Hand-over from the visit to a wholesaler of school science supplies.

They want a two-wheel-drive radio-controlled car kit that pupils of twelve and up build in two lessons. It drives forwards and backwards and does not steer. The drive must stay in plain view, because the lesson is about how it works. Schools have screwdrivers, pliers, a vice and a soldering iron. Nothing may need setting by feel.

- Volume: 20,000 kits a year.
- Size: a built car fits a shelf space 230 mm long, 135 mm wide and 200 mm high, antenna included.
- Mass: at most 120 g without cells.
- Supply: 3 V from two AA cells (IEC R6, 14.5 x 50.5 mm), sold apart. One pair lasts at least 5 hours of driving.
- Driving: at least 1.5 m/s on a smooth floor, and a start from rest up a 1 in 10 ramp. Nothing hangs lower than 5 mm above the floor.
- Abuse: a pupil's hand leans on the battery area with 100 N.
- Radio: it answers the 27 MHz two-button hand transmitter with TX-2B coding that we buy in and pack with the kit, from at least 5 m.
- Safety: wire ends blunt to EN 71-1. Short circuits and reversed cells do no harm, to EN IEC 62115.
- Fit with their construction range: the frame takes its M2 screws and 2 mm rods, every 10 mm lengthwise and every 5 mm across, and has a few 5 mm holes for its push rivets.

They compare prices every spring before the catalogue is printed. Above 7.50 euros a kit, transmitter included, we are out.

For our side: we are a plastics moulding shop. The toolroom builds moulds with one side slide at most, and our packers only bag parts; they don't assemble.

---

**A hand weighs more than the car**

I take x across the car, y along it with the motor at the plus end, and z up from the floor. I expect about 105 g empty and 153 g with cells, so 1.5 N. A 1 in 10 ramp then asks for 0.15 N plus rolling resistance. The leaning hand is 100 N, so it sizes the frame and axles.

A one-piece chassis would need axle holes cored from both sides, which means two slides, and would leave pupils little to build. Rails bent from 1 mm steel would weigh 26.5 × 203 × 0.00785 = 42 g each, and the pair alone would push the car past 120 g. I choose a ladder of moulded ABS: two identical L-shaped rails, 203 mm long, and three identical cross strips. A rail's top flange, 14 mm wide, carries the equipment, and its side, 13.5 mm deep, carries the axles. The flange is 2 mm thick and the side 3 mm. The axles are 150 mm apart, so the rail ends stand 6 mm beyond the wheels and meet a wall first.

The cells lie across the car at y −35, in a holder whose four feet stand on the rails. Under the hand, the front axle takes 100 × 110/150 = 73 N. A rail sees about 1,050 N·mm at its 5 mm rivet holes, where the section modulus is about 72 mm³. That gives 15 MPa, and ABS yields near 40. With the hand on one end of the holder, that side's rail sees twice as much, 29 MPa; a side of 2 mm would see 42.

The axles are 2 mm rods, to suit the customer's range. The floor pushes 37 N on each front wheel, 12.75 mm outside the middle of the rail's side wall: 37 × 12.75/0.785 = about 600 MPa. Mild steel would stay bent. With the hand on one end of the holder, one front wheel takes 58 N, which makes about 940 MPa, and bolt steel 23MnB4 in the 10.9 condition yields at about 900. So the front axle is 34CrMo4, hardened to 12.9, which yields at about 1,100 MPa. It is baked after nickel plating so that hydrogen can't crack it. The drive axle takes only 27 N of the hand and is 23MnB4 in the 10.9 condition.

The hand also rolls the rails inwards, since the holder's feet stand 11 mm inside the axle supports. That is 50 × 11 = 550 N·mm a side. If the middle strip took it alone, it would see 550/6 = 92 MPa at its weakest screw hole, beside the cut that all three strips have for the gear. That is too much. The holder, screwed to the strip's middle, and the rails' own stiffness in twist share it, but the spacer under the holder also passes some of the hand's load to the strip. I can't settle those shares by hand.

**One pair of gears**

I pick a bought FF-130 size motor with a slow winding: 2,900 rpm loaded and 3.5 mN·m stalled at 3 V. The cells, fuse and bridge add 1.1 ohm to its 5.7, which leaves 2.9 mN·m at stall. Straight on a 41 mm wheel that is 2.9/20.5 = 0.14 N, not enough for the ramp. A fast winding at 9,000 rpm would need more than 10:1 for the same road speed, so two stages and another shaft, and it would draw more current.

One open spur stage of 17 and 55 teeth, module 0.5, gives 3.24:1. At 85% efficiency the stall thrust is 2.9 × 3.24 × 0.85/20.5 = 0.39 N. Loaded speed behind the added resistance is 2,735/3.24 = 845 rpm, or 1.8 m/s.

The gear can't grow much. Its tip radius is 14.25 mm, and the rear strip's corner, cut back for it, is 14.7 mm from the axle. The gear hangs 6.25 mm above the floor, lower than anything but the wheels.

**A mesh that pupils can't set wrong**

The gear centres stand 18.1 mm apart. With the teeth thinned by 0.05 mm each, they would bind at 18 − 0.1/(2 tan 20°) = 17.86 mm. A slotted motor mount would leave that setting to a twelve-year-old. Instead the bracket has round screw holes and two pegs. One peg sits in a rail slot; the other stands in the corner between rail and rear strip and stops the motor from moving towards the axle. With all play I expect 17.95 to 18.26 mm.

Other positions are set by stops too. The gear presses up to a collar on the axle, the pinion goes flush with the shaft's end, and each wheel stops when the axle meets the floor of its bore. Conical spigots on the strips set the frame's width, which the screws alone, with 0.2 mm of play, would not. The axles run directly in 2.2 mm holes in the rails, without bushes, with about 1 mm of end play.

**Seven moulds, one slide**

At 20,000 kits the repeated pieces run to 40,000 rails, 60,000 strips and 80,000 wheels a year, so moulding pays. Only the rail needs the slide, for its side holes. The bracket's bands alternate above and below the motor, so two mould halves form the tunnel between them. Wheels are hard PP, which takes a press fit without cracking; a rubber tyre would grip better but adds a part and a mould. Gears are acetal. The bright hub caps are metallised ABS. Axles are cut from wire, the drive axle with its collar headed on, and the antenna is bent from stainless wire.

**Current, from cells to motor**

Holder, switch, adhesive pad, motor, finished receiver, fuse, spacer, washer, screws and nuts are bought. The receiver is a 36 × 29 mm glass-epoxy (FR4) board with copper on the underside only, on the rail opposite the motor. Its bridge drives the motor both ways. The bridge's upper transistors and a diode before the radio block reversed cells. A resettable fuse holds 0.75 A, above the 0.47 A drawn at stall, and trips at 1.3 A. Six leads are soldered; two of them come with the holder. The antenna needs no solder: its eye is clamped under the board by the front screw.

**Building it**

The gear goes on the axle first, then the rails, the free axle, the strips and six screws. Pinion and motor go into the bracket, and the bracket on to its rail. Holder, antenna, receiver and switch follow, then the leads, and last the wheels with their caps. The switch sticks to its rail by a double-sided adhesive pad, packed with the kit because schools may have no glue. The pad is 0.2 mm thick, so the switch's flange still overlaps the rail's edge by 0.55 mm and takes the finger's push there; the pad's hold is to be tested. The gear needs about 110 N and each wheel about 90 N by my estimate, which is work for the vice. For the gear, its jaws need a tube over the 53 mm of axle that stand out beyond it; the kit has none yet and must get one. With the bracket unscrewed, its catch is free to bend and the motor slides out. The press fits are not meant to come apart.

**Check against the brief**

- Size: met, 203 × 118 × 173 mm with the antenna.
- Mass: about 105 g, an estimate, before the thicker strips and flanges and the holder's lid; to be weighed with them.
- Cells: 3 V, met. At 0.14 A, 5 hours take 0.7 Ah of roughly 2 Ah; met on paper.
- Speed: 1.8 m/s calculated; to be tested.
- Ramp: the thrust is enough, but about half the weight rests on the driven wheels, so they need a friction coefficient above 0.2. Hard wheels on a polished ramp are a weak spot; to be tested.
- Floor clearance: met, 6.25 mm under the gear.
- Drive in plain view: met, pinion and gear stand between the rails with nothing over them.
- Hand load: missed at the middle strip, which would see 92 MPa if it took the roll alone. With the hand on one end of the holder, that side rolls with twice as much, 1,100 N·mm. The strips must get thicker, clear of the gear. By how much depends on what the holder and the rails take of the roll and on what the spacer passes to the strip; that has to be worked out. The drive axle holds on paper, and so do the rails lengthwise; the rails' flanges and the front axle don't. The worst place for them is the holder's front corner, at y −51. With the hand there, the front axle takes 100 × 126/150 = 84 N and one wheel 66 N of it, which makes 66 × 12.75/0.785 = about 1,070 MPa, only just under the axle's yield. Once its end play lets the axle slide 0.5 mm to that side, 66 × 13.25/0.785 = about 1,110 MPa is over it, so the holder must move back towards the drive axle. That side's rail sees at most 84 × 30/72 = 35 MPa lengthwise. But its flange also bends under the holder's foot, 9.5 mm inside the side wall: 100 N there, spread over some 21 mm, makes 950/14.3 = about 66 MPa. The flange must get thicker or have ribs under the feet. Rails and front axle are then to be tested there.
- Radio: the receiver's RX-2B decoder matches the transmitter's coding. I expect 4 to 8 m from so short an antenna, so 5 m is not certain; to be tested.
- Blunt wire ends: the antenna's tip is bent back into a loop; to be tested to the standard.
- Shorts and reversed cells: reversed cells are blocked, and the fuse covers the board, the switch and the leads beyond it. A short across the holder's own bare contacts, or to the black lead ahead of the fuse, is not covered, so this target is missed there. A stock holder is the reason. It must give way to one with a lid over its contacts and the fuse in the link between the cells; that costs more, and the lid has to bear the hand.
- Construction range: partly met. Holes or slots come every 10 mm along the rails and every 5 mm along the strips, except where a 5 mm rivet hole or a screw's pilot hole takes the place, and the last small hole at each end of a strip lies half under a rail. Can the wholesaler's range spare these places? That is to be asked, and so is whether its push rivets reach through the rails' 3 mm sides.
- Building: no setting by feel, met for the drive; the switch's place along the rail and the antenna's direction are set by eye, and the receiver's coil has to be tuned and sealed before the kit is packed. Our packers can't do that, so a board maker supplies the receiver finished. Two lessons, with six leads to solder, are to be tried with a class.
- Volume: the moulded and headed pieces suit 20,000 kits.
- Price: not costed; that has to be done against the 7.50 euros, transmitter included. One rail for both sides, one strip for three places, the missing bushes and tyres, and the slide-free bracket all serve it; the holder with a lid, the thicker strips and flanges, the tube for the gear, the rails' 3 mm sides and the harder front axle count against it.

The model below still has the open holder, too far forward, and the thin strips and flanges, and the kit lacks the tube for the gear. I would release no kit until all are put right and the price is known; meanwhile I would order only samples of the finished receiver, for the range test.

design.py (build123d, millimetres) builds the pieces and their assembly, and ends with product, the parts list, where each made piece names the folder of its shop programs. Its other words: bodies: what moves as one, the first standing still; joins: how the copies of a body hold; joints: a tree, each at 0 in the pose drawn; holds_by: the pair that keeps a setting, or hand, or load; flexible: thin and springy; couples: gears, screws, belts and cables; rolls: how it runs on the floor; cables: drawn only; order: each copy with the way it comes from, and how far; show: about six seconds of the product at work; along: threaded on before the wire is fixed; carries: the load of its use; yearly: how many are made in a year; spec: the ratings, loads, sizes and flows of such a product; drives: what moves each axis; tolerances: datums, sizes and fits that matter, by piece. Part 1 of 2:

FILE: design.py
"""Two-wheel-drive radio-controlled car kit. x runs across the car, the motor end is +y."""

import math

from build123d import *


DRAFT = 0.6  # degrees, on moulded walls; gear teeth, bores and low walls go without
LEAN = math.tan(math.radians(DRAFT))
LOW = (Align.CENTER, Align.CENTER, Align.MIN)
HIGH = (Align.CENTER, Align.CENTER, Align.MAX)

# Frame
FRAME_W = 78
RAIL_L, RAIL_W, RAIL_H, RAIL_T, RAIL_SIDE_T = 203, 14, 13.5, 2, 3  # the side carries the hand, so it is thicker than the top
TOP_ROW, SIDE_ROW = 9, 8.5  # the rows of holes, from the rail's outer corner
HOLE_D, BIG_HOLE_D, SLOT_L = 2.2, 5, 10  # the small holes pass the 2 mm screws and the axles
SMALL_HOLES_AT = (15, 25, 35, 75, 85)
BIG_HOLE_AT, END_HOLE_AT, SLOT_AT = 45, 95, 60
STRIP_L, STRIP_W, STRIP_T, STRIP_PITCH, STRIP_HOLES = 70, 13, 3, 5, 13
STRIP_WEB, STRIP_RIB = 2.2, 1.1  # a rib runs under each edge
RELIEF_W, RELIEF_DEPTH = 5, 2.3  # under one edge, where the axle gear passes
PILOT_D, PILOT_BOSS_D, PILOT_BOSS_L = 1.6, 4.6, 5  # the screws form their thread in the end holes and the middle one
SPIGOT_D, SPIGOT_H, SPIGOT_LEAD, SPIGOT_PLAY = 5.3, 0.6, 0.3, 0.05  # on the strips' ends; they set the frame's width
SCREW_X = FRAME_W / 2 - TOP_ROW

# Wheels: heights along the axle, outward from the tread's inner edge
WHEEL_D, WHEEL_W = 41, 17
BAND_FROM, BAND_TO, BAND_RIBS, BAND_RIB_H = 6.5, 10, 100, 0.45
LUGS, LUG_W, LUG_H = 25, 2.6, 0.75
PIT_D, PIT_DEPTH, PIT_R = 1.1, 0.5, 17.5  # in the outer end of each lug
EDGE_R, HOLLOW_R, SHOULDER_AT, SIDEWALL_R, WHEEL_WALL = 19, 18.2, 14.6, 16.6, 1.2
WEB_AT = 11
WHEEL_RIBS, WHEEL_RIB_T, WHEEL_RIB_FROM = 6, 0.8, 1.5
BOSS_D, BOSS_OUT, BORE_FLOOR, BOSS_CORE_D = 5, 2.5, 2.2, 2.6
WHEEL_BORE, GRIP_L, GUIDE_D, GUIDE_L = 1.95, 3, 2.1, 4  # it slides on to the last 3 mm, which take about 90 N
CAP_D, CAP_WALL, CAP_PLAY = 26, 1, 0.1
CAP_FACE_AT, CAP_FACE_D, CAP_CENTRE_D = 15.8, 10.8, 4.6
SPOKES, SPOKE_W, STUDS, STUD_D, STUD_CIRCLE = 6, 1.8, 8, 1.2, 7.6
LEGS, LEG_W, LEG_T, BARB, BARB_L = 3, 3, 1, 0.35, 2
LEG_TAPER = 3  # degrees on each side of a leg, where the mould's halves shut on each other
BAND_R = WHEEL_D / 2 - BAND_RIB_H
SEAT_R = CAP_D / 2 + CAP_PLAY
CAP_FLOOR = WEB_AT + WHEEL_WALL
CAP_RIM_AT = WHEEL_W - 1.5
LEG_R = CAP_D / 2 + 0.05
CATCH_AT = WEB_AT - 0.2

# Axles
AXLE_D, AXLE_L, AXLE_CHAMFER, AXLE_Y = 2, 100, 0.3, 75
END_PLAY = 1  # 0.5 to 1.5 with frame, axle and both bores at their limits
SEAT_D, KNURL_RISE, KNURL_L, COLLAR_D, COLLAR_L = 2.2, 0.15, 2.2, 3.6, 0.8  # the gear's seat; its knurl adds the rise to the diameter
AXLE_Z = WHEEL_D / 2
RAIL_TOP = AXLE_Z + SIDE_ROW
WHEEL_X = FRAME_W / 2 + END_PLAY / 2 + BOSS_OUT
BORE_TO = AXLE_L / 2 - WHEEL_X

# Spur stage. Screw and axle holes keep its centres 17.95 to 18.26 apart: the teeth would bind at 17.86, and overlap by 1.15 at the widest
MODULE, PRESSURE_ANGLE, DEDENDUM, TOOTH_THINNING = 0.5, 20, 1.4, 0.05
GEAR_TEETH, GEAR_W, GEAR_HUB_D, GEAR_HUB_L, GEAR_X = 55, 2, 4.8, 4, -4.8
PINION_TEETH, PINION_W = 17, 6
GEAR_BORE, BORE_LEAD = 2.25, 0.4  # it passes a wheel's knurl freely, and takes about 110 N on its own
PINION_BORE, PINION_GRIP_L = 1.97, 2  # about 80 N on the motor's knurl

# Motor, FF-130 size with a metal end cap: heights along the shaft, from the can's face
MOTOR_D, MOTOR_FLATS, MOTOR_L, CAN_T = 20.4, 15.4, 25.1, 0.6
MOTOR_BOSS_D, FRONT_BOSS_L, REAR_BOSS_L, REAR_STEP_D = 6.15, 1.6, 2.1, 10.5
SHAFT_D, SHAFT_OUT = 2, 9.5
TAG_X, TAG_Y, TAG_W, TAG_T, TAG_L = 7.6, 1.7, 1.6, 0.3, 3
TAG_COLLAR_D, TAG_COLLAR_H, DIMPLE_D, DIMPLES = 3, 0.4, 2, ((7.6, 1.8), (6.1, -4.9))
CRIMP_W, CRIMP_L, CRIMP_T, CRIMP_ANGLE = 2, 1.2, 0.25, 43
END_CAP_L, BUSH_D, BUSH_L, BUSH_BORE = 2, 4.6, 2, 2.04
ROTOR_D, AIR_GAP, STACK_FROM, STACK_L, POLE_W, POLES = 13, 0.4, -14.5, 10, 2, 3
MAGNET_L, MAGNET_ARC, COIL_T = 13, 84, 1.3
COMMUTATOR_D, COMMUTATOR_FROM, COMMUTATOR_L = 4, -23, 5

# Motor bracket
BRACKET_L, BRACKET_W, BRACKET_X, MOTOR_Y = 26, 23.2, -21.5, 70
BAND_T, MOTOR_GRIP, TUNNEL_CORNER, LEAD_IN = 1.2, 0.08, 3.2, 0.3
BRACKET_SLOTS = ((-5.8, -1.5), (6, 11.2))  # open on top, with a band below
HOOK_GAP, SHUT_OFF = 9.8, 2  # the pinion passes between the hooks
FOOT_SPAN, FOOT_T, FOOT_HOLES_X, FOOT_HOLES_Y = 39, 2, (-3, 3, 8.5), 15
LOCATOR_D, LOCATOR_Y, SLOT_PEG_L, CORNER_PEG_L = 2.1, -11.8, 1.8, 3.6  # two pegs under the feet
SILL_W, SILL_T, SILL_GAP, MOTOR_BARB, MOTOR_BARB_W, MOTOR_PLAY = 2.4, 1.1, 0.4, 0.5, 5, 0.3
BRACKET_H = MOTOR_FLATS + 2 * BAND_T
MOTOR_UP = BRACKET_H / 2
MOTOR_X, MOTOR_Z = BRACKET_X + BRACKET_SLOTS[1][1], RAIL_TOP + MOTOR_UP

# Battery holder, a stock unit for two AA cells (IEC R6, 14.5 x 50.5), which are sold apart
CELL_D, CELL_PITCH = 14.5, 15.1
HOLDER_L, HOLDER_H, HOLDER_WALL, HOLDER_END, HOLDER_CORNER, HOLDER_Y = 58, 14.6, 1.1, 1.8, 6, -35
LEDGE, LEDGE_H, LIP_ANGLE, LIP_H = 0.2, 1, 50, 14.2
THUMB_W, THUMB_Z, SLIT_W, SLIT_Z = 15, 6, 2.6, 7
CONTACT_Y, RECESS_D, RECESS_DEPTH = 6.25, 8, 0.7
NOTCH_W, NOTCH_H, NOTCH_L = 5, 3.2, 4
DIVIDER_X, DIVIDER_L, DIVIDER_T, DIVIDER_H = 9.5, 3.8, 0.8, 4.6
FLOOR_HOLE_X, FLOOR_SLOT_X, FLOOR_SLOT_L = 5, 15, 5
PARTITION_L, PARTITION_H, END_SLIT_W, END_SLIT_H = 5, 13, 1, 7.5
PAD_D, PAD_H, PAD_X, PAD_Y = 2.4, 1, 26.5, 12
SPACER_D, SPACER_L = 4.5, PAD_H + RAIL_T  # between the holder and the middle strip
EYELET_D, EYELET_HEAD_D, EYELET_T, EYELET_CONE = 3, 4.5, 0.3, 25
RAMP_W, RAMP_FROM = 4, 3  # above each plus eyelet
TERMINAL_T, TERMINAL_RING, TERMINAL_TAIL, LEAD_HOLE, LEAD_Y, LEAD_Z = 0.3, 5.4, 2, 0.9, 1.6, 2.3
SPRING_WIRE, SPRING_EYE_R, SPRING_BASE_R, SPRING_TIP_R, SPRING_PITCH, SPRING_HALF_TURNS = 0.5, 1.8, 4.3, 2.7, 3.8, 6
HOLDER_W = CELL_PITCH + CELL_D + 2 * HOLDER_WALL
CELL_Z = HOLDER_WALL + CELL_D / 2
BAY_END = HOLDER_L / 2 - HOLDER_END
HOLDER_Z = RAIL_TOP + PAD_H
TERMINAL_L = math.hypot(CONTACT_Y - LEAD_Y, CELL_Z - LEAD_Z)
RECESSES = {-1: RECESS_DEPTH + TERMINAL_T, 1: RECESS_DEPTH}  # deeper where a terminal lies under the eyelet

# Rocker switch, KCD11 size: heights from the back of its flange
SWITCH_FACE, SWITCH_FLANGE_T, SWITCH_BODY, SWITCH_Y = (15, 10.5), 1.4, (13.4, 9, 8.5), 25.5
ROCKER_L, ROCKER_W, ROCKER_THROW, CLIP_CHANNEL = 10.6, 7, 24, 0.5
BLADE_W, BLADE_T, BLADE_L, BLADE_PITCH = 3.6, 0.5, 6.5, 5
ADHESIVE_L, ADHESIVE_W, ADHESIVE_T = 12, 6, 0.2  # the pad between the switch and its rail
SWITCH_Z = RAIL_TOP + ADHESIVE_T + SWITCH_BODY[1] / 2

# Receiver: its origin lies midway between its two screws
BOARD_L, BOARD_W, BOARD_T, BOARD_EDGE, BOARD_SCREWS, BOARD_Y = 36, 29, 1.2, 3, 30, 20
BOARD_NOTCH_R, BOARD_NOTCH_Y = 0.8, -14.8
COIL_AT, COIL_BASE, COIL_BASE_H, COIL_D, COIL_H = (-15.5, -10.7), 6.6, 2.8, 5.4, 10.5
WIRE_PADS = {"minus": (-23, -1.4), "front tag": (-23, 4.3), "plus": (-23, 9.1), "rear tag": (-23, 13.9)}
ANTENNA_WIRE, ANTENNA_BEND_R, ANTENNA_ARM, ANTENNA_HEADING, EYE_ANGLE = 0.8, 1.6, 28.8, 27, 290
WASHER_D = 5  # under the board's rear screw, as thick as the antenna's eye under the front one
BOARD_Z = RAIL_TOP + ANTENNA_WIRE
BOARD_TOP = BOARD_Z + BOARD_T
ANTENNA_RISE = 140
WIRE_D = 1.3
FUSE_D, FUSE_T, SLEEVE_D, SLEEVE_L, FUSE_AT = 7.4, 3.5, 2.4, 9, (-13, -16.9, 32)  # behind the holder

# The long screws form their own thread. The short ones are ISO 7045 M2; their nuts have nylon inserts (ISO 10511)
THREAD_D, HEAD_D, HEAD_H, NUT_FLATS, NUT_H, NUT_COLLAR, LONG_SCREW, SHORT_SCREW = 2, 4, 1.6, 4, 1.6, 0.6, 12, 8
FORMING_PITCH = 0.8


def both_ways(*places):
    return [way * place for place in places for way in (-1, 1)]


def polar(radius, degrees):
    return radius * math.cos(math.radians(degrees)), radius * math.sin(math.radians(degrees))


def turned(points):
    """A body of revolution about z, from (radius, height) corners."""
    with BuildPart() as body:
        with BuildSketch(Plane.XZ):
            Polygon(*points, align=None)
        revolve(axis=Axis.Z)
    return body.part


def radial_block(rows):
    """A lug or rib on +x, through rows of (height, inner radius, outer radius, width)."""
    with BuildPart() as block:
        for z, inner, outer, width in rows:
            with BuildSketch(Plane.XY.offset(z)):
                with Locations(((inner + outer) / 2, 0)):
                    Rectangle(outer - inner, width)
        loft(ruled=True)
    return block.part


# ---------------------------------------------------------------- frame

def rail_holes(small, big):
    """The pattern of one flange, along the sketch's y."""
    with BuildSketch() as pattern:
        with Locations(*[(0, y) for y in both_ways(*small)]):
            Circle(HOLE_D / 2)
        with Locations(*[(0, y) for y in both_ways(*big)]):
            Circle(BIG_HOLE_D / 2)
        with Locations(*[(0, y) for y in (0, *both_ways(SLOT_AT))]):
            SlotCenterToCenter(SLOT_L, HOLE_D, rotation=90)
    return pattern.sketch


def rail_side_holes():
    with BuildPart() as pins:
        with BuildSketch(Plane((0, 0, -SIDE_ROW), x_dir=(0, 0, -1), z_dir=(1, 0, 0))):
            add(rail_holes(SMALL_HOLES_AT, (BIG_HOLE_AT, END_HOLE_AT)))
        extrude(amount=RAIL_SIDE_T + 0.5)
    return pins.part


def spigot(diameter):
    """A low cone on a strip, or its seat under a rail."""
    return turned([(0, 0), (diameter / 2, 0), (diameter / 2 - SPIGOT_LEAD, SPIGOT_H), (0, SPIGOT_H)])


def make_rail():
    """Origin on the outer top edge; the top flange points to +x."""
    toe = RAIL_SIDE_T - (RAIL_H - RAIL_T) * LEAN
    with BuildPart() as rail:
        with BuildSketch(Plane.XZ) as section:
            Polygon((0, 0), (0, -RAIL_H), (toe, -RAIL_H), (RAIL_SIDE_T, -RAIL_T), (RAIL_W, -RAIL_T), (RAIL_W, 0), align=None)
            fillet(section.vertices().sort_by_distance((RAIL_SIDE_T, -RAIL_T, 0))[0], 0.5)
        extrude(amount=RAIL_L / 2, both=True)
        with BuildSketch(Plane.YZ):
            Trapezoid(RAIL_L, RAIL_H, 90 - DRAFT, rotation=180, align=(Align.CENTER, Align.MIN))
        extrude(amount=RAIL_W, mode=Mode.INTERSECT)
        with BuildSketch():
            with Locations((TOP_ROW, 0)):
                add(rail_holes((*SMALL_HOLES_AT, END_HOLE_AT), (BIG_HOLE_AT,)))
        extrude(amount=-RAIL_T, mode=Mode.SUBTRACT)
        with Locations(*[(TOP_ROW, y, -RAIL_T) for y in both_ways(END_HOLE_AT, HOLDER_Y)]):
            add(spigot(SPIGOT_D + SPIGOT_PLAY), mode=Mode.SUBTRACT)
        add(rail_side_holes(), mode=Mode.SUBTRACT)
    return rail.part


def pilot_hole(top, sunk):
    """A hole for a thread-forming screw, led in at a depth under its mouth."""
    mouth, lead = HOLE_D / 2, (HOLE_D - PILOT_D) / 2
    rim = [(mouth, top), (mouth, top - sunk)] if sunk else [(mouth, top)]
    return turned([(0, top), *rim, (PILOT_D / 2, top - sunk - lead), (PILOT_D / 2, -PILOT_BOSS_L), (0, -PILOT_BOSS_L)])


def make_strip():
    """Origin in the middle of the top face."""
    edge = -STRIP_W / 2
    with BuildPart() as strip:
        with BuildSketch():
            Rectangle(STRIP_L, STRIP_W)
        extrude(amount=-STRIP_T, taper=DRAFT)
        with BuildSketch(Plane.YZ):  # the hollow between the ribs
            with Locations((0, -STRIP_T)):
                Trapezoid(STRIP_W - 2 * STRIP_RIB, STRIP_T - STRIP_WEB, 75, align=(Align.CENTER, Align.MIN))
        extrude(amount=STRIP_L / 2, both=True, mode=Mode.SUBTRACT)
        with BuildSketch(Plane.YZ.offset(GEAR_X + GEAR_W / 2)):
            Polygon((edge, -STRIP_T), (edge + RELIEF_DEPTH, -STRIP_T), (edge, RELIEF_DEPTH - STRIP_T), align=None)
        extrude(amount=RELIEF_W / 2, both=True, mode=Mode.SUBTRACT)
        with Locations(*[(k * STRIP_PITCH, 0) for k in both_ways(*range(1, STRIP_HOLES // 2))]):
            Hole(HOLE_D / 2)
        with GridLocations(SCREW_X, 0, 3, 1):
            Cone(PILOT_BOSS_D / 2 - 0.1, PILOT_BOSS_D / 2, PILOT_BOSS_L, align=HIGH)
        with GridLocations(2 * SCREW_X, 0, 2, 1):
            add(spigot(SPIGOT_D))
            add(pilot_hole(SPIGOT_H, 0), mode=Mode.SUBTRACT)
        add(pilot_hole(0, 0.7), mode=Mode.SUBTRACT)
    return strip.part


def make_screw(length):
    with BuildPart() as screw:
        with BuildSketch(Plane.XZ):
            with BuildLine():
                Polyline((0, HEAD_H), (0, -length), (0.75, -length), (THREAD_D / 2, 0.25 - length), (THREAD_D / 2, 0), (HEAD_D / 2, 0), (HEAD_D / 2, 0.7))
                ThreePointArc((HEAD_D / 2, 0.7), (1.65, 1.25), (1.1, HEAD_H))
                Line((1.1, HEAD_H), (0, HEAD_H))
            make_face()
        revolve(axis=Axis.Z)
        for plane in (Plane.XZ, Plane.YZ):  # cross recess
            with BuildSketch(plane):
                Polygon((-1.15, HEAD_H), (-0.4, 0.4), (0.4, 0.4), (1.15, HEAD_H), align=None)
            extrude(amount=0.25, both=True, mode=Mode.SUBTRACT)
    return screw.part


def make_nut():
    with BuildPart() as nut:
        with BuildSketch():
            RegularPolygon(NUT_FLATS / 2, 6, major_radius=False)
        extrude(amount=NUT_H)
        with Locations((0, 0, NUT_H)):
            Cone(NUT_FLATS / 2 - 0.1, NUT_FLATS / 2 - 0.4, NUT_COLLAR, align=LOW)
        Hole(THREAD_D / 2)
    return nut.part


def make_spacer():
    with BuildPart() as spacer:
        Cylinder(SPACER_D / 2, SPACER_L, align=LOW)
        Hole(HOLE_D / 2)
    return spacer.part


def make_washer():
    with BuildPart() as washer:
        Cylinder(WASHER_D / 2, ANTENNA_WIRE, align=LOW)
        Hole(HOLE_D / 2)
    return washer.part


# ---------------------------------------------------------------- wheels and axles

def wheel_windows():
    """Openings in the web, through which the cap's legs snap."""
    with BuildPart() as windows:
        with BuildSketch(Plane.XY.offset(WEB_AT)):
            with PolarLocations(LEG_R - 1, LEGS):
                Rectangle(3, LEG_W + 0.3)
            Circle(SEAT_R, mode=Mode.INTERSECT)
        extrude(amount=WHEEL_WALL)
    return windows.part


def wheel_hollow():
    """The open side of the wheel, before boss and ribs stand in it."""
    roof, sleeve = WHEEL_W - WHEEL_WALL - 0.3, SEAT_R + WHEEL_WALL
    return [(HOLLOW_R, 0), (HOLLOW_R - (roof - 2) * LEAN, roof - 2), (SIDEWALL_R - 0.3, roof), (sleeve + 0.1, roof), (sleeve, WEB_AT), (0, WEB_AT)]


def wheel_lugs():
    """Two staggered rows."""
    root, crown = HOLLOW_R + 0.2, BAND_R - 0.1
    outer_lug = radial_block([(BAND_TO, root, crown, LUG_W), (SHOULDER_AT + 0.9, root - 0.8, crown - 0.35, LUG_W - 0.15), (WHEEL_W - 0.2, SIDEWALL_R, EDGE_R - 0.6, LUG_W - 0.5)])
    inner_lug = radial_block([(0, root, EDGE_R + 0.15, LUG_W - 0.2), (BAND_FROM, root, crown, LUG_W)])
    return [*PolarLocations(0, LUGS) * outer_lug, *PolarLocations(0, LUGS, start_angle=180 / LUGS) * inner_lug]


def wheel_band():
    """The finely ribbed ring in the middle of the tread."""
    step = 360 / BAND_RIBS
    rib = ((BAND_R, -0.36), (WHEEL_D / 2, -0.2), (WHEEL_D / 2, 0.2), (BAND_R, 0.36))  # radius, and share of the pitch
    with BuildPart() as band:
        for z in (BAND_FROM, BAND_TO):
            drawn = (z - BAND_FROM) * LEAN
            corners = [(*polar(r - drawn, (k + share - math.copysign(drawn, share)) * step), z) for k in range(BAND_RIBS) for r, share in rib]
            add(Face(Wire.make_polygon(corners)))
        loft(ruled=True)
        Cylinder(HOLLOW_R + 0.5, WHEEL_W, align=LOW, mode=Mode.SUBTRACT)
    return band.part


def make_wheel():
    """One hard moulding: lugged tread, dished web, six ribs and the axle boss."""
    groove_r = BAND_R - LUG_H
    with BuildPart() as wheel:
        with BuildSketch(Plane.XZ):
            with BuildLine():
                Polyline((0, CAP_FLOOR), *wheel_hollow()[::-1], (EDGE_R - 0.1, 0), (groove_r, BAND_FROM), (groove_r, BAND_TO), (EDGE_R, SHOULDER_AT))
                ThreePointArc((EDGE_R, SHOULDER_AT), (EDGE_R - 0.6, WHEEL_W - 1.1), (SIDEWALL_R + 0.5, WHEEL_W - 0.4))
                Polyline((SIDEWALL_R + 0.5, WHEEL_W - 0.4), (SIDEWALL_R + 0.2, WHEEL_W), (SIDEWALL_R - 0.4, WHEEL_W), (SIDEWALL_R - 0.7, WHEEL_W - 0.25),
                         (SEAT_R + 0.45, WHEEL_W - 0.3), (SEAT_R + 0.05, WHEEL_W - 0.7), (SEAT_R, CAP_FLOOR), (0, CAP_FLOOR))
            make_face()
        revolve(axis=Axis.Z)

        # Boss and ribs
        add(turned([(0, -BOSS_OUT), (BOSS_D / 2 - 0.2, -BOSS_OUT), (BOSS_D / 2, WEB_AT), (0, WEB_AT)]))
        with BuildPart(mode=Mode.PRIVATE) as rib:
            add(radial_block([(WHEEL_RIB_FROM, 0, WHEEL_D, WHEEL_RIB_T), (WHEEL_W, 0, WHEEL_D, WHEEL_RIB_T + 2 * (WHEEL_W - WHEEL_RIB_FROM) * LEAN)]))
            add(turned([(1.5, 0), (HOLLOW_R + 0.2, 0), (HOLLOW_R + 0.2, SHOULDER_AT - 1), (SIDEWALL_R, WHEEL_W - 1.1), (SEAT_R + 0.6, WHEEL_W - 1.1),
                        (SEAT_R + 0.6, WEB_AT + 0.5), (1.5, WEB_AT + 0.5)]), mode=Mode.INTERSECT)
        with PolarLocations(0, WHEEL_RIBS, start_angle=180 / WHEEL_RIBS):
            add(rib.part)

        # Blind bore: mouth, guide, grip, and a floor that takes the axle's whole end
        grip_at, floor_r, floor_top = BORE_TO - GRIP_L, AXLE_D / 2 - AXLE_CHAMFER, BORE_TO + BORE_FLOOR
        add(turned([(0, -BOSS_OUT), (AXLE_D / 2 + 0.4, -BOSS_OUT), (AXLE_D / 2 + 0.35, grip_at - GUIDE_L - 0.5), (GUIDE_D / 2, grip_at - GUIDE_L),
                    (GUIDE_D / 2, grip_at - 0.3), (WHEEL_BORE / 2, grip_at), (WHEEL_BORE / 2, BORE_TO + floor_r - WHEEL_BORE / 2), (floor_r, BORE_TO), (0, BORE_TO)]),
            mode=Mode.SUBTRACT)
        add(turned([(0, floor_top), (BOSS_CORE_D / 2 - 0.1, floor_top), (BOSS_CORE_D / 2, CAP_FLOOR), (0, CAP_FLOOR)]), mode=Mode.SUBTRACT)
        add(wheel_windows(), mode=Mode.SUBTRACT)
        add(wheel_lugs())
        add(wheel_band())
        with Locations((0, 0, WHEEL_W - 0.2)):
            with PolarLocations(PIT_R, LUGS):
                Cone(PIT_D / 2 - 0.25, PIT_D / 2, PIT_DEPTH, align=HIGH, mode=Mode.SUBTRACT)
    return wheel.part


def cap_underside():
    """The hidden face of the cap, from its rim to its axis."""
    return [(CAP_D / 2, CAP_RIM_AT), (11.9, CAP_RIM_AT), (11.7, 14.4), (10.5, CAP_FLOOR), (7.6, CAP_FLOOR), (6.5, 14), (5, CAP_FACE_AT - CAP_WALL), (0, CAP_FACE_AT - CAP_WALL)]


def leg_wedge():
    """The room between the two sides of the leg on +x, which has its width where it enters the wheel's web."""
    spread = 2 * math.tan(math.radians(LEG_TAPER))
    return radial_block([(z, 1, CAP_D, LEG_W + (z - CAP_FLOOR) * spread) for z in (CATCH_AT - BARB_L, CAP_RIM_AT)])


def make_hub_cap():
    """In the wheel's coordinates: stepped rim, six spokes, and a dome with eight studs."""
    trough = CAP_FLOOR + CAP_WALL
    with BuildPart() as cap:
        with BuildSketch(Plane.XZ):
            with BuildLine():
                Polyline((CAP_D / 2 - 0.02, WHEEL_W - 0.5), *cap_underside(), (0, CAP_FACE_AT + 0.8), (CAP_CENTRE_D / 2 - 0.4, CAP_FACE_AT + 0.8),
                         (CAP_CENTRE_D / 2, CAP_FACE_AT), (CAP_FACE_D / 2, CAP_FACE_AT))
                ThreePointArc((CAP_FACE_D / 2, CAP_FACE_AT), (7.1, 14.9), (8.2, trough))
                Polyline((8.2, trough), (9.8, trough), (10.6, 15.1), (11.1, 15.3), (11.3, 16), (11.8, 16.2), (12, WHEEL_W - 0.5))
                ThreePointArc((12, WHEEL_W - 0.5), (12.5, WHEEL_W), (CAP_D / 2 - 0.02, WHEEL_W - 0.5))
            make_face()
        revolve(axis=Axis.Z)
        with BuildSketch(Plane.XY.offset(CAP_FLOOR)):  # windows between the spokes
            with PolarLocations(0, SPOKES, start_angle=180 / SPOKES):
                SlotArc(Edge.make_circle(9.2, start_angle=-14, end_angle=14), 1.7)
        extrude(amount=WHEEL_W - CAP_FLOOR, mode=Mode.SUBTRACT)
        spoke = radial_block([(trough - 0.3, 7.4, 10.3, SPOKE_W + 0.2), (trough + 1.1, 6.9, 10.9, SPOKE_W), (trough + 1.6, 6.7, 10.9, SPOKE_W - 0.9)])
        with PolarLocations(0, SPOKES):
            add(spoke)
        with Locations((0, 0, CAP_FACE_AT)):
            with PolarLocations(STUD_CIRCLE / 2, STUDS):
                Cone(STUD_D / 2, STUD_D / 2 - 0.25, 0.6, align=LOW)
        with BuildPart(mode=Mode.PRIVATE) as leg:
            inner, tip = CAP_D / 2 - LEG_T, CATCH_AT - BARB_L
            add(turned([(inner, CAP_RIM_AT), (inner + 0.08, tip), (LEG_R - 0.3, tip), (SEAT_R + BARB, CATCH_AT - 0.4), (SEAT_R + BARB, CATCH_AT),
                        (LEG_R, CATCH_AT), (CAP_D / 2, CAP_RIM_AT)]))
            add(leg_wedge(), mode=Mode.INTERSECT)
        with PolarLocations(0, LEGS):
            add(leg.part)
    return cap.part


def axle_profile(middle=()):
    """(radius, height) corners along z, about its middle."""
    r, half, c = AXLE_D / 2, AXLE_L / 2, AXLE_CHAMFER
    return [(0, -half), (r - c, -half), (r, c - half), *middle, (r, half - c), (r - c, half), (0, half)]


def gear_seat():
    """The collar that the gear stops on, the knurl at its crests, and the land that leads the gear on to it."""
    r, land, crest = AXLE_D / 2, SEAT_D / 2, (SEAT_D + KNURL_RISE) / 2
    stop = GEAR_X - GEAR_HUB_L
    return [(r, stop - COLLAR_L - 0.2), (COLLAR_D / 2 - 0.2, stop - COLLAR_L), (COLLAR_D / 2, stop - COLLAR_L + 0.2), (COLLAR_D / 2, stop), (crest, stop),
            (crest, stop + KNURL_L), (land, stop + KNURL_L + 0.2), (land, GEAR_X - 0.4), (r, GEAR_X)]


def make_drive_axle():
    """The straight knurls under the wheels, 2.1 over their crests, are drawn at the wire's size"""
    with BuildPart() as axle:
        with BuildSketch(Plane.XZ):
            Polygon(*axle_profile(gear_seat()), align=None)
        revolve(axis=Axis.Z)
    return axle.part


def make_free_axle():
    """The same knurls lie under both wheels"""
    with BuildPart() as axle:
        with BuildSketch(Plane.XZ):
            Polygon(*axle_profile(), align=None)
        revolve(axis=Axis.Z)
    return axle.part


# ---------------------------------------------------------------- spur stage

def gear_outline(teeth):
    """Involute teeth with rounded roots; one tooth points along +x."""
    alpha, pitch_r = math.radians(PRESSURE_ANGLE), MODULE * teeth / 2
    base_r, tip_r, root_r = pitch_r * math.cos(alpha), pitch_r + MODULE, pitch_r - DEDENDUM * MODULE
    thickness = MODULE * math.pi / 2 - TOOTH_THINNING

    def half_angle(r):
        a = math.acos(base_r / r)
        return math.degrees(thickness / (2 * pitch_r) + math.tan(alpha) - alpha - math.tan(a) + a)

    foot_r, step = max(base_r + 0.01, root_r + 0.25 * MODULE), 360 / teeth
    radii = (foot_r, (foot_r + tip_r) / 2, tip_r)
    rising, falling = ([polar(r, way * half_angle(r)) for r in radii] for way in (-1, 1))
    with BuildLine() as tooth:
        ThreePointArc(*rising)
        Line(rising[2], falling[2])
        ThreePointArc(*falling[::-1])
        ThreePointArc(falling[0], polar(root_r, step / 2), polar(foot_r, step - half_angle(foot_r)))
    return Face(Wire([edge.rotate(Axis.Z, k * step) for k in range(teeth) for edge in tooth.edges()]))


def make_axle_gear():
    """It goes on hub first, up to the axle's collar."""
    r = GEAR_BORE / 2
    with BuildPart() as gear:
        with BuildSketch():
            add(gear_outline(GEAR_TEETH))
        extrude(amount=GEAR_W)
        Cone(GEAR_HUB_D / 2 - 0.1, GEAR_HUB_D / 2, GEAR_HUB_L, align=HIGH)
        add(turned([(0, -GEAR_HUB_L), (r + 0.3, -GEAR_HUB_L), (r, BORE_LEAD - GEAR_HUB_L), (r, GEAR_W), (0, GEAR_W)]), mode=Mode.SUBTRACT)
    return gear.part


def make_pinion():
    """Pressed on the loose motor until it is flush with the shaft's end."""
    guide, grip, grip_at = GUIDE_D / 2, PINION_BORE / 2, PINION_W - PINION_GRIP_L
    with BuildPart() as pinion:
        with BuildSketch():
            add(gear_outline(PINION_TEETH))
        extrude(amount=PINION_W)
        add(turned([(0, 0), (guide + 0.3, 0), (guide, BORE_LEAD), (guide, grip_at - 0.3), (grip, grip_at), (grip, PINION_W), (0, PINION_W)]), mode=Mode.SUBTRACT)
    return pinion.part


# ---------------------------------------------------------------- motor (bought as one unit)

def motor_section(inset=0.0):
    with BuildSketch() as section:
        Circle(MOTOR_D / 2 - inset)
        Rectangle(MOTOR_D, MOTOR_FLATS - 2 * inset, mode=Mode.INTERSECT)
    return section.sketch


def make_motor_can():
    with BuildPart() as can:
        extrude(motor_section(), amount=-MOTOR_L)
        fillet(can.faces().sort_by(Axis.Z)[-1].edges(), 0.7)
        Cylinder(MOTOR_BOSS_D / 2, FRONT_BOSS_L, align=LOW)
        with BuildSketch(Plane.XY.offset(-CAN_T)):
            add(motor_section(CAN_T))
        extrude(amount=-MOTOR_L, mode=Mode.SUBTRACT)
        with Locations((0, 0, FRONT_BOSS_L - CAN_T)):
            Cylinder(BUSH_D / 2, BUSH_L, align=HIGH, mode=Mode.SUBTRACT)
        Hole(SHAFT_D / 2 + 0.3)
        with GridLocations(12.4, 0, 2, 1):  # face holes, unused here
            Hole(0.8)
        with BuildSketch(Plane.XY.offset(-MOTOR_L)):  # four tabs, folded over the end cap
            for angle in both_ways(CRIMP_ANGLE):
                with PolarLocations(MOTOR_D / 2 - 0.1, 2, start_angle=angle):
                    Rectangle(CRIMP_L, CRIMP_W, align=(Align.MAX, Align.CENTER))
        extrude(amount=-CRIMP_T)
    return can.part


def make_motor_end_cap():
    with BuildPart() as cap:
        with BuildSketch(Plane.XY.offset(-MOTOR_L)):
            add(motor_section(CAN_T))
        extrude(amount=END_CAP_L)
        with Locations((0, 0, -MOTOR_L)):
            Cone(REAR_STEP_D / 2 - 0.6, REAR_STEP_D / 2, 0.9, align=HIGH)
            Cylinder(MOTOR_BOSS_D / 2, REAR_BOSS_L, align=HIGH)
        fillet(cap.faces().sort_by(Axis.Z)[0].edges(), 0.6)
        with Locations((0, 0, -MOTOR_L)):
            with Locations((TAG_X, -TAG_Y), (-TAG_X, TAG_Y)):
                Cylinder(TAG_COLLAR_D / 2, TAG_COLLAR_H, align=HIGH)
            with Locations(*[(way * x, way * y) for x, y in DIMPLES for way in (-1, 1)]):
                Cylinder(DIMPLE_D / 2, 0.4, align=LOW, mode=Mode.SUBTRACT)
        with Locations((0, 0, -MOTOR_L + END_CAP_L)):
            Cylinder(BUSH_D / 2, END_CAP_L + BUSH_L - 0.5, align=HIGH, mode=Mode.SUBTRACT)
            with Locations((TAG_X, -TAG_Y), (-TAG_X, TAG_Y)):
                Box(TAG_T, TAG_W, END_CAP_L + TAG_COLLAR_H, align=HIGH, mode=Mode.SUBTRACT)
    return cap.part


def make_motor_magnet():
    with BuildPart() as magnet:
        with BuildSketch(Plane.XZ):
            with Locations((ROTOR_D / 2 + AIR_GAP, STACK_FROM + STACK_L / 2)):
                Rectangle(MOTOR_D / 2 - CAN_T - ROTOR_D / 2 - AIR_GAP, MAGNET_L, align=(Align.MIN, Align.CENTER))
        revolve(axis=Axis.Z, revolution_arc=MAGNET_ARC)
    return magnet.part


def make_motor_bush():
    with BuildPart() as bush:
        Cylinder(BUSH_D / 2, BUSH_L, align=HIGH)
        Hole(BUSH_BORE / 2)
    return bush.part


def make_motor_brush():
    """A solder tag through the end cap, with a leaf that lies on the commutator."""
    leaf_at, leaf_t = COMMUTATOR_FROM + 1, 0.15
    with BuildPart() as brush:
        with Locations((TAG_X, -TAG_Y, -MOTOR_L - TAG_L)):
            Box(TAG_T, TAG_W, MOTOR_L + TAG_L + leaf_at + TAG_W, align=LOW)
        with Locations((TAG_X, -COMMUTATOR_D / 2, leaf_at)):
            Box(TAG_X + 1.5, leaf_t, TAG_W, align=(Align.MAX, Align.MAX, Align.MIN))
    return brush.part


def make_motor_rotor():
    """Shaft, thrust collar and three-pole stack. The shaft's knurled end is drawn plain"""
    with BuildPart() as rotor:
        with Locations((0, 0, SHAFT_OUT)):
            Cylinder(SHAFT_D / 2, SHAFT_OUT + MOTOR_L + 1.3, align=HIGH)
        chamfer(rotor.edges().filter_by(GeomType.CIRCLE), 0.2)
        with BuildSketch(Plane.XY.offset(STACK_FROM)):
            Circle(ROTOR_D / 2)
            Circle(ROTOR_D / 2 - 1, mode=Mode.SUBTRACT)
            with PolarLocations(ROTOR_D / 2, POLES, start_angle=180 / POLES):
                Rectangle(4, 1.8, mode=Mode.SUBTRACT)
            with PolarLocations(ROTOR_D / 4 - 0.2, POLES):
                Rectangle(ROTOR_D / 2 - 0.4, POLE_W)
            Circle(SHAFT_D)
        extrude(amount=STACK_L)
        with Locations((0, 0, FRONT_BOSS_L - CAN_T - BUSH_L - 0.1)):
            Cylinder(1.7, 1.5, align=HIGH)
    return rotor.part


def make_motor_coil():
    with BuildPart() as coil:
        with BuildSketch(Plane.YZ.offset(SHAFT_D + 0.1)):
            with Locations((0, STACK_FROM + STACK_L / 2)):
                RectangleRounded(POLE_W + 2 * COIL_T, STACK_L + 2 * COIL_T, COIL_T + 0.5)
                Rectangle(POLE_W, STACK_L, mode=Mode.SUBTRACT)
        extrude(amount=2.8)
    return coil.part


def make_motor_commutator():
    with BuildPart() as commutator:
        with Locations((0, 0, COMMUTATOR_FROM)):
            Cylinder(COMMUTATOR_D / 2, COMMUTATOR_L, align=LOW)
            with PolarLocations(COMMUTATOR_D / 2, POLES):
                Box(0.8, 0.25, COMMUTATOR_L, align=LOW, mode=Mode.SUBTRACT)
        with Locations((0, 0, COMMUTATOR_FROM + COMMUTATOR_L)):
            Cylinder(COMMUTATOR_D / 2 + 1, 1, align=LOW)
        Hole(SHAFT_D / 2, 2 * MOTOR_L)
    return commutator.part


# ---------------------------------------------------------------- motor bracket

def bracket_body():
    with BuildPart() as body:
        with BuildSketch():
            Rectangle(BRACKET_L, BRACKET_W)
        extrude(amount=BRACKET_H, taper=DRAFT)
    return body.part


def bracket_room(way):
    """The motor's room where it opens upward (1, the slots) or downward (-1, under the top bands)."""
    half, slant = (MOTOR_D - MOTOR_GRIP) / 2, BRACKET_H * math.tan(math.radians(SHUT_OFF))
    (a, b), (c, d) = BRACKET_SLOTS
    with BuildPart() as slots:
        with BuildSketch(Plane.XZ):
            Polygon((a, BRACKET_H), (a + slant, 0), (b - slant, 0), (b, BRACKET_H), align=None)
            Polygon((c, BRACKET_H), (c + slant, 0), (d - MOTOR_UP * LEAN, 0), (d + (BRACKET_H - MOTOR_UP) * LEAN, BRACKET_H), align=None)
        extrude(amount=BRACKET_W, both=True)
    with BuildSketch() as section:
        with Locations((0, MOTOR_UP)):
            Trapezoid(2 * (half + MOTOR_UP * LEAN), BRACKET_H, 90 - DRAFT, rotation=90 + 90 * way)
        with Locations((0, MOTOR_UP - way * (MOTOR_FLATS - MOTOR_GRIP) / 2)):  # the band
            Rectangle(BRACKET_W, BRACKET_H, align=(Align.CENTER, Align.MAX if way > 0 else Align.MIN), mode=Mode.SUBTRACT)
        fillet(section.vertices().group_by(Axis.Y)[0 if way > 0 else -1], TUNNEL_CORNER)
    with BuildPart() as room:
        extrude(Plane.YZ.offset(-BRACKET_L / 2) * section.sketch, amount=BRACKET_L / 2 + d + way, dir=(1, 0, 0))
        add(slots.part, mode=Mode.INTERSECT if way > 0 else Mode.SUBTRACT)
    return room.part


def bracket_sill():
    """A bar across the mouth. It ducks as the motor slides in; once the rail lies under it, its barb is locked behind the can."""
    mouth, catch = -BRACKET_L / 2, BRACKET_SLOTS[1][1] - MOTOR_L - MOTOR_PLAY
    front, crest = mouth - SILL_GAP - SILL_W, BAND_T + MOTOR_BARB
    with BuildPart() as sill:
        with BuildSketch() as plan:
            with Locations((mouth + 0.5, 0)):
                Rectangle(mouth + 0.5 - front, BRACKET_W + 1, align=(Align.MAX, Align.CENTER))
            fillet(plan.vertices().group_by(Axis.X)[0], 2)
            with Locations((mouth - SILL_GAP, 0)):
                Rectangle(SILL_W, MOTOR_D + 2 * LEAD_IN + 0.2, align=(Align.MIN, Align.CENTER), mode=Mode.SUBTRACT)
        extrude(amount=SILL_T)
        with BuildSketch(Plane.XZ):
            Polygon((front, SILL_T), (catch, SILL_T), (catch, crest), (catch - 0.3, crest), align=None)
        extrude(amount=MOTOR_BARB_W / 2, both=True)
    return sill.part


def make_bracket():
    """Bands above and below the motor take turns, so that two mould halves form the tunnel."""
    with BuildPart() as bracket:
        add(bracket_body())
        with BuildSketch():
            Rectangle(BRACKET_L, FOOT_SPAN)
        extrude(amount=FOOT_T, taper=DRAFT)
        add([bracket_room(1), bracket_room(-1)], mode=Mode.SUBTRACT)
        mouth = bracket.faces().sort_by(Axis.X)[0].edges().filter_by(lambda e: abs(e.center().Y) < MOTOR_D / 2 + 0.2 and 1 < e.center().Z < BRACKET_H - 0.5)
        chamfer(mouth, LEAD_IN)
        with BuildSketch(Plane.YZ.offset(BRACKET_L / 2)):  # between the two hooks
            Polygon((-HOOK_GAP / 2, 0), (HOOK_GAP / 2, 0), (HOOK_GAP / 2 + BRACKET_H * LEAN, BRACKET_H), (-HOOK_GAP / 2 - BRACKET_H * LEAN, BRACKET_H), align=None)
        extrude(amount=-(BRACKET_L / 2 - BRACKET_SLOTS[1][1] + 0.2), mode=Mode.SUBTRACT)
        row = -SCREW_X - BRACKET_X
        with Locations(*[(x, y, FOOT_T) for x in (row, *FOOT_HOLES_X) for y in both_ways(FOOT_HOLES_Y)]):
            Hole(HOLE_D / 2, FOOT_T)

        # One peg enters the rail's slot; the other stands in the corner of rail and rear strip, so that the mesh cannot close
        r = LOCATOR_D / 2
        corner = (RAIL_W - FRAME_W / 2 - BRACKET_X + r + 0.05, END_HOLE_AT - STRIP_W / 2 - MOTOR_Y - r - 0.05)
        for at, length in (((row, LOCATOR_Y), SLOT_PEG_L), (corner, CORNER_PEG_L)):
            with Locations(at):
                add(turned([(0, 0), (0, -length), (r - 0.3, -length), (r, 0.5 - length), (r, 0)]))
        add(bracket_sill())
    return bracket.part


# ---------------------------------------------------------------- battery holder (bought as one unit)

def holder_windows():
    """The room under the four lips, which is open through the floor."""
    cy, r = CELL_PITCH / 2, CELL_D / 2
    tip_y, tip_z = polar(r, LIP_ANGLE)
    with BuildPart() as windows:
        with BuildSketch(Plane.YZ.offset(THUMB_W / 2 + 0.2)):
            with BuildLine():
                Polyline((cy + tip_y, CELL_Z + tip_z), (cy + tip_y - 0.2, 0), (cy + r + CELL_Z * LEAN, 0), (cy + r, CELL_Z))
                RadiusArc((cy + r, CELL_Z), (cy + tip_y, CELL_Z + tip_z), -r)
            make_face()
        extrude(amount=BAY_END - SLIT_W - THUMB_W / 2 - 0.4)
        mirror(about=Plane.YZ)
        mirror(about=Plane.XZ)
    return windows.part


def holder_notches():
    """Each straddles a frame screw's head, which keeps the holder square; the one at -x lets the leads out."""
    with BuildPart() as notches:
        with BuildSketch(Plane.XZ):
            Polygon((HOLDER_L / 2 + 1, 0), (HOLDER_L / 2 + 1, NOTCH_H), (HOLDER_L / 2 - NOTCH_L + 0.1, NOTCH_H), (HOLDER_L / 2 - NOTCH_L, 0), align=None)
        extrude(amount=NOTCH_W / 2, both=True)
        mirror(about=Plane.YZ)
    return notches.part


def holder_eyelet_holes():
    with BuildPart() as pins:
        for end in (-1, 1):
            with BuildSketch(Plane.YZ.offset(end * HOLDER_L / 2)):
                with Locations(*[(y, CELL_Z) for y in both_ways(CONTACT_Y)]):
                    Circle(EYELET_D / 2 + 0.05)
            extrude(amount=-end * (HOLDER_END + SPRING_WIRE + 0.4))
    return pins.part


def make_holder():
    """Origin in the middle of the floor's underside; the leads leave at -x."""
    cy, r, half_l, half_w = CELL_PITCH / 2, CELL_D / 2, HOLDER_L / 2, HOLDER_W / 2
    side = half_w - CELL_Z * LEAN
    with BuildPart() as holder:
        # Floor and curved side walls
        with BuildSketch(Plane.YZ):
            with BuildLine():
                outer, inner = (Vector(cy, CELL_Z) + polar(radius, LIP_ANGLE) for radius in (side - cy, r))
                Polyline((0, HOLDER_WALL), (0, 0), (half_w, 0), (side, CELL_Z))
                RadiusArc((side, CELL_Z), outer, cy - side)
                ThreePointArc(outer, (outer + inner) / 2 + polar(0.35, LIP_ANGLE + 90), inner)
                RadiusArc(inner, (cy + r, CELL_Z), r)
                Polyline((cy + r, CELL_Z), (cy + r - r * LEAN, HOLDER_WALL), (0, HOLDER_WALL))
            make_face()
            mirror(about=Plane.YZ)
        extrude(amount=BAY_END + 0.5, both=True)
        with BuildSketch(Plane.XZ) as side_view:  # thumb notch, and a slit beside each end wall
            lip_end = BAY_END - SLIT_W
            Polygon((0, -1), (half_l, -1), (half_l, SLIT_Z), (lip_end, SLIT_Z), (lip_end - 0.8, LIP_H), (THUMB_W / 2 + 1.5, LIP_H), (THUMB_W / 2, THUMB_Z), (0, THUMB_Z), align=None)
            fillet(side_view.vertices().group_by(Axis.Y)[-1], 2.5)
            fillet([v for v in side_view.vertices() if THUMB_Z <= v.Y <= SLIT_Z and 1 < v.X < BAY_END], 1.2)
            mirror(about=Plane.YZ)
        extrude(amount=HOLDER_W, both=True, mode=Mode.INTERSECT)

        # End walls
        with BuildPart(mode=Mode.PRIVATE) as end_wall:
            with BuildSketch(Plane.YZ.offset(half_l)) as face:
                Trapezoid(HOLDER_W, HOLDER_H, 90 - DRAFT, align=(Align.CENTER, Align.MIN))
                fillet(face.vertices().group_by(Axis.Y)[-1], HOLDER_CORNER)
            extrude(amount=-HOLDER_END - 0.5)
            fillet(end_wall.faces().sort_by(Axis.X)[-1].edges().filter_by(lambda e: e.center().Z > 1), 0.7)
            split(bisect_by=Plane((BAY_END, 0, CELL_Z), z_dir=(1, 0, -LEAN)))
            mirror(about=Plane.YZ)
            for end, depth in RECESSES.items():
                with Locations(*[Plane((end * half_l, y, CELL_Z), z_dir=(end, 0, 0)) for y in both_ways(CONTACT_Y)]):
                    Cone(RECESS_D / 2 - 0.2, RECESS_D / 2, depth, align=HIGH, mode=Mode.SUBTRACT)
        add(end_wall.part)
        with BuildPart():  # a seat raises the plus eyelet toward the cell's button
            with BuildSketch(Plane.YZ.offset(-BAY_END - 0.2)) as seat:
                with Locations((CONTACT_Y, 0)):
                    Trapezoid(EYELET_HEAD_D + 1.2, CELL_Z + EYELET_HEAD_D / 2 + 0.6, 90 - DRAFT, align=(Align.CENTER, Align.MIN))
                fillet(seat.vertices().group_by(Axis.Y)[-1], EYELET_HEAD_D / 2)
            extrude(amount=SPRING_WIRE + 0.5)
            split(bisect_by=Plane((SPRING_WIRE - BAY_END, 0, CELL_Z), z_dir=(-1, 0, -LEAN)))
        with BuildSketch():
            RectangleRounded(HOLDER_L, HOLDER_W + 2 * LEDGE, 0.8)
        extrude(amount=LEDGE_H)

        # A ramp leads each cell's button on to its plus eyelet
        for end, rise in ((-1, SPRING_WIRE + TERMINAL_T + 0.1), (1, SPRING_WIRE + 0.1)):
            with BuildSketch(Plane.XZ.offset(end * CONTACT_Y)):
                Polygon((end * (BAY_END + 0.2), CELL_Z + RAMP_FROM), (end * (BAY_END - rise), CELL_Z + RAMP_FROM), (end * (BAY_END + 0.2), HOLDER_H), align=None)
            extrude(amount=RAMP_W / 2, both=True)

        # Dividers between the cells, and four feet
        with BuildSketch(Plane.XY.offset(HOLDER_WALL)):
            with GridLocations(2 * DIVIDER_X, 0, 2, 1):
                Rectangle(DIVIDER_L, DIVIDER_T)
        extrude(amount=DIVIDER_H, taper=DRAFT)
        with GridLocations(2 * PAD_X, 2 * PAD_Y, 2, 2):
            Cone(PAD_D / 2 - 0.1, PAD_D / 2, PAD_H, align=HIGH)

        with BuildSketch(Plane.XY.offset(HOLDER_WALL)):
            with GridLocations(FLOOR_HOLE_X, 0, 3, 1):
                Circle(HOLE_D / 2)
            with GridLocations(2 * FLOOR_SLOT_X, 0, 2, 1):
                SlotOverall(FLOOR_SLOT_L, HOLE_D)
        extrude(amount=-HOLDER_WALL, mode=Mode.SUBTRACT)
        add([holder_windows(), holder_notches(), holder_eyelet_holes()], mode=Mode.SUBTRACT)
        with BuildSketch(Plane.YZ.offset(half_l)):
            with Locations((0, CELL_Z)):
                Rectangle(END_SLIT_W, END_SLIT_H)
        extrude(amount=-HOLDER_END - 0.1, mode=Mode.SUBTRACT)

        # A partition keeps the two terminals and their leads apart
        with Locations((-BAY_END - 0.2, 0)):
            Box(PARTITION_L + 0.2, CELL_PITCH - CELL_D, PARTITION_H, align=(Align.MIN, Align.CENTER, Align.MIN))
    return holder.part


def make_eyelet():
    """z = 0 is the floor of the recess; the cell is at +z, and rides up a coned rim."""
    grip, bore, head = HOLDER_END - RECESS_DEPTH + SPRING_WIRE, EYELET_D / 2 - EYELET_T, EYELET_HEAD_D / 2
    with BuildPart() as eyelet:
        with BuildSketch(Plane.XZ) as section:
            Polygon((bore, -2 * EYELET_T), (head, -2 * EYELET_T), (head, 0), (EYELET_D / 2, 0), (EYELET_D / 2, grip), (head, grip),
                    (head, grip + 0.05), (head - (EYELET_T - 0.05) / math.tan(math.radians(EYELET_CONE)), grip + EYELET_T), (bore, grip + EYELET_T), align=None)
            fillet(section.vertices().group_by(Axis.Y)[0], 0.45)
        revolve(axis=Axis.Z)
    return eyelet.part


def terminal_corners():
    """(x, y, corner radius) of a tag that tapers from its ring to its tail."""
    ring, tail = TERMINAL_RING / 2, TERMINAL_TAIL / 2
    upper = [(TERMINAL_L + tail, tail - 0.2, tail - 0.1), (-ring, ring + 0.6, ring - 0.1)]
    return [*upper, *[(x, -y, r) for x, y, r in upper[::-1]]]


def make_terminal():
    """A solder tag that reaches from an eyelet down to the notch."""
    with BuildPart() as terminal:
        with BuildSketch() as blank:
            Polygon(*[corner[:2] for corner in terminal_corners()], align=None)
            for x, y, radius in terminal_corners():
                fillet(blank.vertices().sort_by_distance((x, y, 0))[0], radius)
            Circle(EYELET_D / 2 + 0.05, mode=Mode.SUBTRACT)
            with Locations((TERMINAL_L, 0)):
                Circle(LEAD_HOLE / 2, mode=Mode.SUBTRACT)
        extrude(amount=TERMINAL_T)
    return terminal.part


def spring_coils():
    """(degrees, radius, pitch) of the cone: a flat half turn, open coils, and a closed turn on the cell."""
    step = (SPRING_BASE_R - SPRING_TIP_R) / SPRING_HALF_TURNS
    pitches = [SPRING_PITCH / 2] + [SPRING_PITCH] * (SPRING_HALF_TURNS - 2) + [SPRING_PITCH / 2]
    return [(180, SPRING_BASE_R, 0), *[(180, SPRING_BASE_R - (k + 1) * step, p) for k, p in enumerate(pitches)], (270, SPRING_TIP_R, SPRING_WIRE + 0.1)]


def coiled_wire(start, heading, moves):
    """Wire that winds to the left about z; a bare number among the moves is a straight."""
    points = [Vector(*start, SPRING_WIRE / 2)]
    for move in moves:
        here = points[-1]
        if isinstance(move, tuple):
            angle, radius, pitch = move
            centre = here + polar(radius, heading + 90)
            points += [centre + (*polar(radius, heading - 90 + a), pitch * a / 360) for a in range(15, angle + 1, 15)]
            heading += angle
        else:
            points += [here + polar(move * k / 16, heading) for k in range(1, 17)]
    with BuildPart() as wire:
        with BuildLine():
            path = Spline(*points)
        with BuildSketch(Plane(path @ 0, z_dir=path % 0)):
            Circle(SPRING_WIRE / 2)
        sweep(path=path)
    return wire.part


def make_end_spring():
    """Both springs stand free in the empty holder, 10.5 long; a cell presses each to about 3, with 4 to 5 N."""
    return coiled_wire((0, SPRING_EYE_R), 180, [(270, SPRING_EYE_R, 0), (180, (SPRING_EYE_R + SPRING_BASE_R) / 2, 0), *spring_coils()])

def make_link_spring():
    """Its eye lies on the other bay's eyelet at -x, and a straight tail runs to the cone."""
    span, rise = 2 * CONTACT_Y, SPRING_BASE_R - SPRING_EYE_R
    slant = math.degrees(math.asin(rise / span))
    x, y = polar(SPRING_EYE_R, -slant)
    return coiled_wire((x - span, y), 90 - slant, [(270, SPRING_EYE_R, 0), math.sqrt(span**2 - rise**2), *spring_coils()])


# ---------------------------------------------------------------- switch (bought as one unit)

def make_switch_case():
    length, width, depth = SWITCH_BODY
    with BuildPart() as case:
        Box(*SWITCH_FACE, SWITCH_FLANGE_T, align=LOW)
        chamfer(case.faces().sort_by(Axis.Z)[-1].edges(), 0.5)
        Box(length, width, depth, align=HIGH)
        with GridLocations(length, 0, 2, 1):  # the panel clips, unused here, each in its channel
            Box(2 * CLIP_CHANNEL, width / 2 + 1, depth - 2, align=HIGH, mode=Mode.SUBTRACT)
        with BuildSketch(Plane.XZ):
            Polygon((length / 2 - CLIP_CHANNEL, -depth + 1), (length / 2, -depth + 1), (length / 2 + 0.7, -2.2), (length / 2 + 0.3, -0.8),
                    (length / 2 - CLIP_CHANNEL, -0.8), align=None)
            mirror(about=Plane.YZ)
        extrude(amount=width / 4, both=True)
        with Locations((0, 0, SWITCH_FLANGE_T)):
            Box(ROCKER_L + 0.8, ROCKER_W + 0.2, 5.5, align=HIGH, mode=Mode.SUBTRACT)
        Cylinder(0.75, width, rotation=(90, 0, 0), mode=Mode.SUBTRACT)
        with Locations((0, 0, -depth), (BLADE_PITCH, 0, -depth)):
            Box(BLADE_T, BLADE_W, 2, align=LOW, mode=Mode.SUBTRACT)
    return case.part


def make_switch_rocker():
    """Level, about its pivot."""
    half = ROCKER_L / 2
    with BuildPart() as rocker:
        with BuildSketch(Plane.XZ):
            with BuildLine():
                Polyline((-half + 0.3, 2.7), (-half, -0.6), (0, -2.2), (half, -0.6), (half - 0.3, 2.7))
                ThreePointArc((half - 0.3, 2.7), (0, 1.9), (-half + 0.3, 2.7))
            make_face()
        extrude(amount=ROCKER_W / 2, both=True)
        Cylinder(0.7, SWITCH_BODY[1] - 0.2, rotation=(90, 0, 0))
    return rocker.part


def make_switch_blade():
    with BuildPart() as blade:
        with BuildSketch(Plane.YZ):
            with Locations((0, 2)):
                Rectangle(BLADE_W, BLADE_L + 2, align=(Align.CENTER, Align.MAX))
            with Locations((0, 2 - BLADE_L)):
                SlotOverall(2.2, 1.5, rotation=90, mode=Mode.SUBTRACT)
        extrude(amount=BLADE_T / 2, both=True)
    return blade.part


def make_adhesive_pad():
    with BuildPart() as tape:
        Box(ADHESIVE_W, ADHESIVE_L, ADHESIVE_T, align=LOW)
    return tape.part


# ---------------------------------------------------------------- receiver

def make_receiver():
    with BuildPart() as board:
        with BuildSketch():
            with Locations((BOARD_EDGE - BOARD_W / 2, 0)):
                Rectangle(BOARD_W, BOARD_L)
            with GridLocations(0, BOARD_SCREWS, 1, 2):
                Circle(HOLE_D / 2, mode=Mode.SUBTRACT)
            with Locations((BOARD_EDGE - BOARD_W, BOARD_NOTCH_Y)):
                Circle(BOARD_NOTCH_R, mode=Mode.SUBTRACT)
        extrude(amount=BOARD_T)
    return board.part


def make_coil_former():
    with BuildPart() as former:
        with BuildSketch():
            RectangleRounded(COIL_BASE, COIL_BASE, 0.5)
        extrude(amount=COIL_BASE_H)
        Cylinder(COIL_D / 2 - 0.4, COIL_H - 2, align=LOW)
    return former.part


def make_coil_winding():
    """Its close turns are drawn as a sleeve"""
    with BuildPart() as winding:
        with BuildSketch(Plane.XY.offset(COIL_BASE_H)):
            Circle(COIL_D / 2)
            Circle(COIL_D / 2 - 0.4, mode=Mode.SUBTRACT)
        extrude(amount=COIL_H - COIL_BASE_H - 3)
    return winding.part


def make_coil_core():
    """The ferrite slug, sealed with wax after tuning."""
    with BuildPart() as core:
        Cylinder(COIL_D / 2 - 0.3, 2, align=LOW)
        fillet(core.faces().sort_by(Axis.Z)[-1].edges(), 0.6)
        with Locations((0, 0, 2)):
            Box(2.4, 0.6, 0.6, align=HIGH, mode=Mode.SUBTRACT)
    return core.part


def make_antenna():
    """An eye about the origin, an arm along +x, and the upright."""
    r, z = ANTENNA_BEND_R, ANTENNA_WIRE / 2
    with BuildPart() as antenna:
        with BuildLine() as path:
            eye = CenterArc((0, 0, z), r, 270 - EYE_ANGLE, EYE_ANGLE)
            arm = Line(eye @ 1, (ANTENNA_ARM, -r, z))
            knee = TangentArc(arm @ 1, (ANTENNA_ARM + r, -r, z + r), tangent=(1, 0, 0))
            upright = Line(knee @ 1, knee @ 1 + (0, 0, ANTENNA_RISE))
            ThreePointArc(upright @ 1, upright @ 1 + (-r, 0, r), upright @ 1 + (-r, 0, -r))
        with BuildSketch(Plane(eye @ 0, z_dir=eye % 0)):
            Circle(ANTENNA_WIRE / 2)
        sweep(path=path.wire())
    return antenna.part


def make_fuse():
    """A PTC disc between the black and the white lead, with the sleeve that is shrunk over it."""
    with BuildPart() as fuse:
        Cylinder(FUSE_D / 2, FUSE_T, rotation=(90, 0, 0))
        fillet(fuse.edges().filter_by(GeomType.CIRCLE), 0.5)
        Cylinder(SLEEVE_D / 2, SLEEVE_L, rotation=(0, 90, 0))
    return fuse.part


# ---------------------------------------------------------------- places

ALONG_X = Location(Plane.YZ)  # a piece's z along +x, its x along +y
AGAINST_X = Rot(0, 0, 180) * ALONG_X
MESH_ANGLE = math.degrees(math.atan2(MOTOR_Z - AXLE_Z, MOTOR_Y - AXLE_Y))
AT_MOTOR = Pos(MOTOR_X, MOTOR_Y, MOTOR_Z) * ALONG_X
AT_HOLDER = Pos(0, HOLDER_Y, HOLDER_Z)
AT_SWITCH = Pos(-FRAME_W / 2, SWITCH_Y, SWITCH_Z) * AGAINST_X
AT_BOARD = Pos(SCREW_X, BOARD_Y, BOARD_Z)
AT_COIL = AT_BOARD * Pos(*COIL_AT, BOARD_T)
AT_WHEELS = [Pos(side * WHEEL_X, y, AXLE_Z) * turn for y in (AXLE_Y, -AXLE_Y) for side, turn in ((-1, AGAINST_X), (1, ALONG_X))]
STRIPS_Y = (END_HOLE_AT, HOLDER_Y, -END_HOLE_AT)
